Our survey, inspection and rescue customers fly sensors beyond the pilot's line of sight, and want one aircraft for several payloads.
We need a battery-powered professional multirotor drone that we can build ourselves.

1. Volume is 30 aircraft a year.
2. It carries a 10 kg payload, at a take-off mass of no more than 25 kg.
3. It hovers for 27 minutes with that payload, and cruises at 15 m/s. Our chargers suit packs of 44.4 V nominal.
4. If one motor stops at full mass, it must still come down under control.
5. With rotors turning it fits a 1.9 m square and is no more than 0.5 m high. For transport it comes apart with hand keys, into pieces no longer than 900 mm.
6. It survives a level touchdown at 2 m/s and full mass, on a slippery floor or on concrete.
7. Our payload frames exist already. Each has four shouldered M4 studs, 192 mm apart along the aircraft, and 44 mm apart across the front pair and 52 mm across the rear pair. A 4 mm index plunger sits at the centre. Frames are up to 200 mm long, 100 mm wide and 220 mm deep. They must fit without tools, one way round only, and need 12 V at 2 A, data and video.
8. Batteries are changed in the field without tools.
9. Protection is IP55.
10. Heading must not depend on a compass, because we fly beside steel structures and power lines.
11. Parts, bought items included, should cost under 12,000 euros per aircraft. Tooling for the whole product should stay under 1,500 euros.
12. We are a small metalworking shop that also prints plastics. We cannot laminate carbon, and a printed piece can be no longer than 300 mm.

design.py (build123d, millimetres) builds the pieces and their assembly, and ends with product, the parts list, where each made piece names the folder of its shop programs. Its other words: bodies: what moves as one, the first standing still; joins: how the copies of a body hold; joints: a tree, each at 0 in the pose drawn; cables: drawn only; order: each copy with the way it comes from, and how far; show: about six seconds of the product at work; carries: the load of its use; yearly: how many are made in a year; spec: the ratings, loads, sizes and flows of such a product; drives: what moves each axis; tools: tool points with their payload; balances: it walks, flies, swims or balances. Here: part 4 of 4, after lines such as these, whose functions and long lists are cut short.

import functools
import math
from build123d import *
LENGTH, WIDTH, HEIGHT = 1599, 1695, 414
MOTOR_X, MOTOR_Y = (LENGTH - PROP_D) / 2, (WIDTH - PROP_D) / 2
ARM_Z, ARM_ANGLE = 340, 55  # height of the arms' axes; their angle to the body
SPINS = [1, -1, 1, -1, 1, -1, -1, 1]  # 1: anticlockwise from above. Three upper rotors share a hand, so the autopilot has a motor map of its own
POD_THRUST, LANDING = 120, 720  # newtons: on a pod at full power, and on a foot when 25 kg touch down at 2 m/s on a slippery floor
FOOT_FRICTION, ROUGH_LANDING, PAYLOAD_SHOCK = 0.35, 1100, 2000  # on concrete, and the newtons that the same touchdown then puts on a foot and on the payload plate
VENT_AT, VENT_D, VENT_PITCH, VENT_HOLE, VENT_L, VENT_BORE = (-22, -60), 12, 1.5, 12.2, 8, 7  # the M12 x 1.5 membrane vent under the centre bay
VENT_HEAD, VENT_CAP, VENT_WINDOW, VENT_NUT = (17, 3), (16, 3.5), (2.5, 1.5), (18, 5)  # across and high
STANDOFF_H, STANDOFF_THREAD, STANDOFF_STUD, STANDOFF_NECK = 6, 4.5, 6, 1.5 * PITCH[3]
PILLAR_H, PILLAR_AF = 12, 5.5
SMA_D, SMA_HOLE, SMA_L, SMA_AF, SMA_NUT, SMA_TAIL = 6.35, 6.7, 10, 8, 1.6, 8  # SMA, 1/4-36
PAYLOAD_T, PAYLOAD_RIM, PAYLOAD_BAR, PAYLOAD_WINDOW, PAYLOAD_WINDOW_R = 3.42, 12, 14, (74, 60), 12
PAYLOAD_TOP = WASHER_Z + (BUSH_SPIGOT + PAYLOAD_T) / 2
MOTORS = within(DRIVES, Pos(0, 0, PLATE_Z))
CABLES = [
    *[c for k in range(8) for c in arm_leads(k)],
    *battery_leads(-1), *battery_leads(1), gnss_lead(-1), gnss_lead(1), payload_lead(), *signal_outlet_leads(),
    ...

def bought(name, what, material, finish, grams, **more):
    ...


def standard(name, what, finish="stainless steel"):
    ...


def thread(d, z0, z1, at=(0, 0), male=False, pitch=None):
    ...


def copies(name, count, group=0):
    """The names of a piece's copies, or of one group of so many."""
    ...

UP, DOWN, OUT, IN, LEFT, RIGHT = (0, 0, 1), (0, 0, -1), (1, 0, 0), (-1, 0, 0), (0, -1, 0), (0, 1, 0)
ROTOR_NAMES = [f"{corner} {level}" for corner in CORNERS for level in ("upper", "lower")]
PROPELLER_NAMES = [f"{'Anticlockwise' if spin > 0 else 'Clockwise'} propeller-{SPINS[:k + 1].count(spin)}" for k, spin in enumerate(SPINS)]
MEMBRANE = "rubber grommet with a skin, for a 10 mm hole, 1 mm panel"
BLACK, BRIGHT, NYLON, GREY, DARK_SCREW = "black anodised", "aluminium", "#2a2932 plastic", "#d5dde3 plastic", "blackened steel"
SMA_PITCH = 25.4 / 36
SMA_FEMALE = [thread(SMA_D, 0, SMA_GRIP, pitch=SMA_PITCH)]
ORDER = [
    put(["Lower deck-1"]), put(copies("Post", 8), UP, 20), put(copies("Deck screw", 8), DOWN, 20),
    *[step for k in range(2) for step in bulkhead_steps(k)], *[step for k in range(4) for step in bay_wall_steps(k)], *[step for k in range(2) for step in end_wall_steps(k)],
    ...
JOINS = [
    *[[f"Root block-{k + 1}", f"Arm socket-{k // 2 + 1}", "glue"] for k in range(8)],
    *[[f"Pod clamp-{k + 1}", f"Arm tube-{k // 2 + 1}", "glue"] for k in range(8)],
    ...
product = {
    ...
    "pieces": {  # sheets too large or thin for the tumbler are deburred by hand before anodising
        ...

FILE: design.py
        **bought("Antenna jack", "SMA bulkhead jack for 1.8 mm coaxial cable", "brass", "brass", 3, threads=[thread(SMA_D, 0, SMA_L, male=True, pitch=SMA_PITCH)]),
        **bought("Jack nut", "SMA panel nut 1/4-36", "brass", "brass", 0.3, threads=[thread(SMA_D, 0, SMA_NUT, pitch=SMA_PITCH)]),
        **bought("GNSS antenna", "helical GNSS antenna, SMA", "ABS", "black plastic", 18, threads=SMA_FEMALE),
        **bought("Stub antenna", "2.4 GHz stub antenna, SMA", "ABS", "black plastic", 4, threads=SMA_FEMALE),
        **bought("Whip antenna", "868 MHz whip antenna with elbow, SMA", "ABS", "black plastic", 18, threads=SMA_FEMALE),
        **bought("Arm grommet", "rubber grommet, split, with a skin for six leads, for a 20 mm hole, 1 mm panel", "rubber", "black rubber", 1.2, flexible=True),
        **bought("Bulkhead grommet", "rubber grommet, split, for a 20 mm hole, 20 x 16, 1 mm panel", "rubber", "black rubber", 1, flexible=True),
        **bought("Coax grommet", f"{MEMBRANE}, pierced for 1.8 mm", "rubber", "black rubber", 0.7, flexible=True),
        **bought("Payload grommet", f"{MEMBRANE}, pierced for 3 mm", "rubber", "black rubber", 0.7, flexible=True),
        **bought("Blind grommet", f"{MEMBRANE}, left whole", "rubber", "black rubber", 0.7, flexible=True),
        **bought("End grommet", "rubber grommet, split, for a 10 mm hole, 10 x 7, 1 mm panel", "rubber", "black rubber", 0.65, flexible=True),
        **bought("Floor grommet", "rubber grommet, split, for a 10 mm hole, 10 x 7, 1 mm panel, narrow flange", "rubber", "black rubber", 0.4, flexible=True),
        **bought("Vent", "screw-in pressure vent M12 x 1.5, ePTFE membrane, with O-ring, IP67, 4 l/min at 70 mbar", "PA6", "black plastic", 2,
                 threads=[thread(VENT_D, 0, -VENT_L, male=True, pitch=VENT_PITCH)]),
        **bought("Vent nut", "cable gland locknut M12 x 1.5, nylon", "PA6", "black plastic", 1, threads=[thread(VENT_D, 0, VENT_NUT[1], pitch=VENT_PITCH)]),
        **bought("Payload damper", "flanged rubber bush for a 12 mm hole, 12 x 8, flange 16 x 2, 70 Shore A", "rubber", "black rubber", 0.47),
        **bought("Payload washer", "large or penny washer M4, 16 x 1.2, zinc steel", "mild steel", "zinc steel", 1.76),
        **bought("Standoff", "male-female hexagon standoff M3 x 6 + 6, 5.5 across flats, brass", "brass", "brass", 1.41,
                 threads=[thread(3, -STANDOFF_NECK, -STANDOFF_STUD, male=True), thread(3, STANDOFF_H, STANDOFF_H - STANDOFF_THREAD)]),
        **bought("Pillar", "hexagon standoff M3 x 12, female-female, 5.5 across flats, brass", "brass", "brass", 2.11, threads=[thread(3, z, PILLAR_H / 2) for z in (0, PILLAR_H)]),
        **standard("Deck screw", "ISO7380 M4x8", DARK_SCREW), **standard("Payload screw", "ISO7380 M4x25"),
        **standard("Outlet screw", "ISO7380 M3x6"), **standard("Root bolt", "ISO7380 M4x8", DARK_SCREW), **standard("Collar screw", "ISO4762 M5x20"),
        **standard("Lock screw", "ISO4762 M4x8"), **standard("Plate screw", "ISO4762 M3x8"), **standard("Clocking pin", "ISO2338 3x8"), **standard("Block pin", "ISO2338 3x5"),
        **standard("Controller screw", "ISO7380 M3x8"), **standard("Motor screw", "ISO7380 M4x10"), **standard("Propeller screw", "ISO4762 M3x16", DARK_SCREW),
        **standard("Hip screw", "ISO7380 M4x14", DARK_SCREW), **standard("Board screw", "ISO7380 M3x6"),
        **standard("Autopilot screw", "ISO7380 M2.5x6"), **standard("Unit screw", "ISO7380 M3x6"),
        **standard("Rail screw", "TAPPING 2.9x9.5"), **standard("Housing screw", "TAPPING 2.9x9.5"), **standard("Foot screw", "TAPPING 2.9x16"),
        **standard("Panel screw", "ISO7380 M3x5", DARK_SCREW), **standard("Panel nut", "CLINCH M3"),
        **standard("Standoff screw", "ISO7380 M3x5"), **standard("Board nut", "ISO10511 M3"), **standard("Lens seal", "ORING 14x2", "black rubber"),
        **standard("Connector seal", "ORING 14x1.5", "black rubber"),
    },
    "bodies": {"frame": ["Lower deck-1"],
               **{f"{name} rotor": [f"Motor bell-{k + 1}", f"Motor magnets-{k + 1}", PROPELLER_NAMES[k], f"Propeller cap-{k + 1}", *copies("Propeller screw", 4, k)] for k, name in enumerate(ROTOR_NAMES)}},
    "joins": JOINS,
    "joints": [{"name": name, "type": "hinge", "on": "frame", "moves": f"{name} rotor", "at": MOTORS[k].position, "axis": [0, 0, SPINS[k]]} for k, name in enumerate(ROTOR_NAMES)],
    # Direct drive: 0.095 N m an ampere at 20 A rated and 31 A peak, to 3709 rpm.
    "drives": [{"joint": name, "by": [f"Motor stator-{k + 1}", f"Motor magnets-{k + 1}"], "rated": 1.9, "peak": 2.9, "speed": 3709 * 6} for k, name in enumerate(ROTOR_NAMES)],
    "tools": [{"on": "Payload plate-1", "at": [0, 0, PAYLOAD_TOP - PAYLOAD_T], "payload_kg": 10}],
    "carries": [{"on": ["Payload plate-1"], "newtons": 98}],
    "balances": True,
    # Rails. Bus: two packs in parallel, 44.4 V (50.4 full), 71 A mean and 248 A peak, by 8 AWG leads and two QS9 plugs of 160 A, which isolate the aircraft.
    #   The packs are charged to within 0.5 V of each other before they are plugged in.
    #   5 V A and 5 V B: two fused converters of 5.4 V on the power board, 2 A each, joined by diodes on the carrier, which leave 4.8 to 5.4 V.
    #   12 V: one converter of 0.5 A for the air unit, and another of 3 A for the payload outlet, with a 2.5 A fuse after it.
    # Each motor: three 16 AWG phase leads and an MR60 plug from the 60 A controller on its pod; that has a 14 AWG pair (31 A peak) from an XT60 socket,
    #   and a signal lead from the carrier, all through the sealed, keyed connector at the arm's root and through its tube. The motors have no brakes and no encoders.
    # Arming button: to an input of the autopilot, which holds the buffer of the eight controller signals open from then until it has landed.
    # Modem, GNSS receiver, rangefinder, tracker, strobe: 5 V, each through its own current limiter, and data from the carrier. Air unit: 12 V lead, and data from the carrier.
    # Camera: 5 V likewise, and a shielded lead with a micro HDMI plug to the air unit. Antennas: coaxial leads to receiver, modem and air unit.
    # Payload: 12 V at its outlet. At the signal outlet: CAN, serial, trigger, release, exposure and PPS from the carrier, and HDMI to the air unit's second input.
    # A signal, video, 5 V or 12 V lead that is drawn as one has all its cores in one sheath, and the ties that bundle the leads are left out
    "cables": CABLES,
    "order": ORDER,
    "show": [{"move": {name: 360 for name in ROTOR_NAMES[::2]}, "seconds": 1.2}, {"move": {name: 360 for name in ROTOR_NAMES[1::2]}, "seconds": 1.2},
             {"move": {name: 2880 for name in ROTOR_NAMES}, "seconds": 4, "steady": True}],
    # A pod's full thrust gives 50 N m at the arm's root; in flight the decks reach 130 MPa and the walls 80.
    # On a slippery floor a leg gives 17 N/mm: a touchdown at 2 m/s bends it 38 mm, with 600 MPa in the spar, 30 in the shell, 15 at its drain and 410 in the decks.
    # On concrete it gives 47 N/mm and bends 23 mm, with 405 MPa in the spar and 9 in the knee; the payload then feels 18 g, and its plate 270 MPa at most.
    # IP55 also needs sealant, not drawn, in the riveted seams, along the side panels and round housings, rangefinder, signal outlet and antenna jacks
    "spec": {"grams": 7100 + 2 * 3900, "size": [LENGTH, None, None], "volts": 44.4, "watts": 3160, "run_hours": 0.45, "ip": 55,
             "loads": [{"on": "Pod clamp-1", "newtons": POD_THRUST, "way": UP, "at": [-MOTOR_X, -MOTOR_Y, ARM_Z]}, {"on": "Foot-1", "newtons": LANDING, "way": UP},
                       {"on": "Foot-1", "newtons": ROUGH_LANDING * math.hypot(1, FOOT_FRICTION), "way": [0, FOOT_FRICTION, 1]}, {"on": "Payload plate-1", "newtons": PAYLOAD_SHOCK, "way": DOWN}]},
}
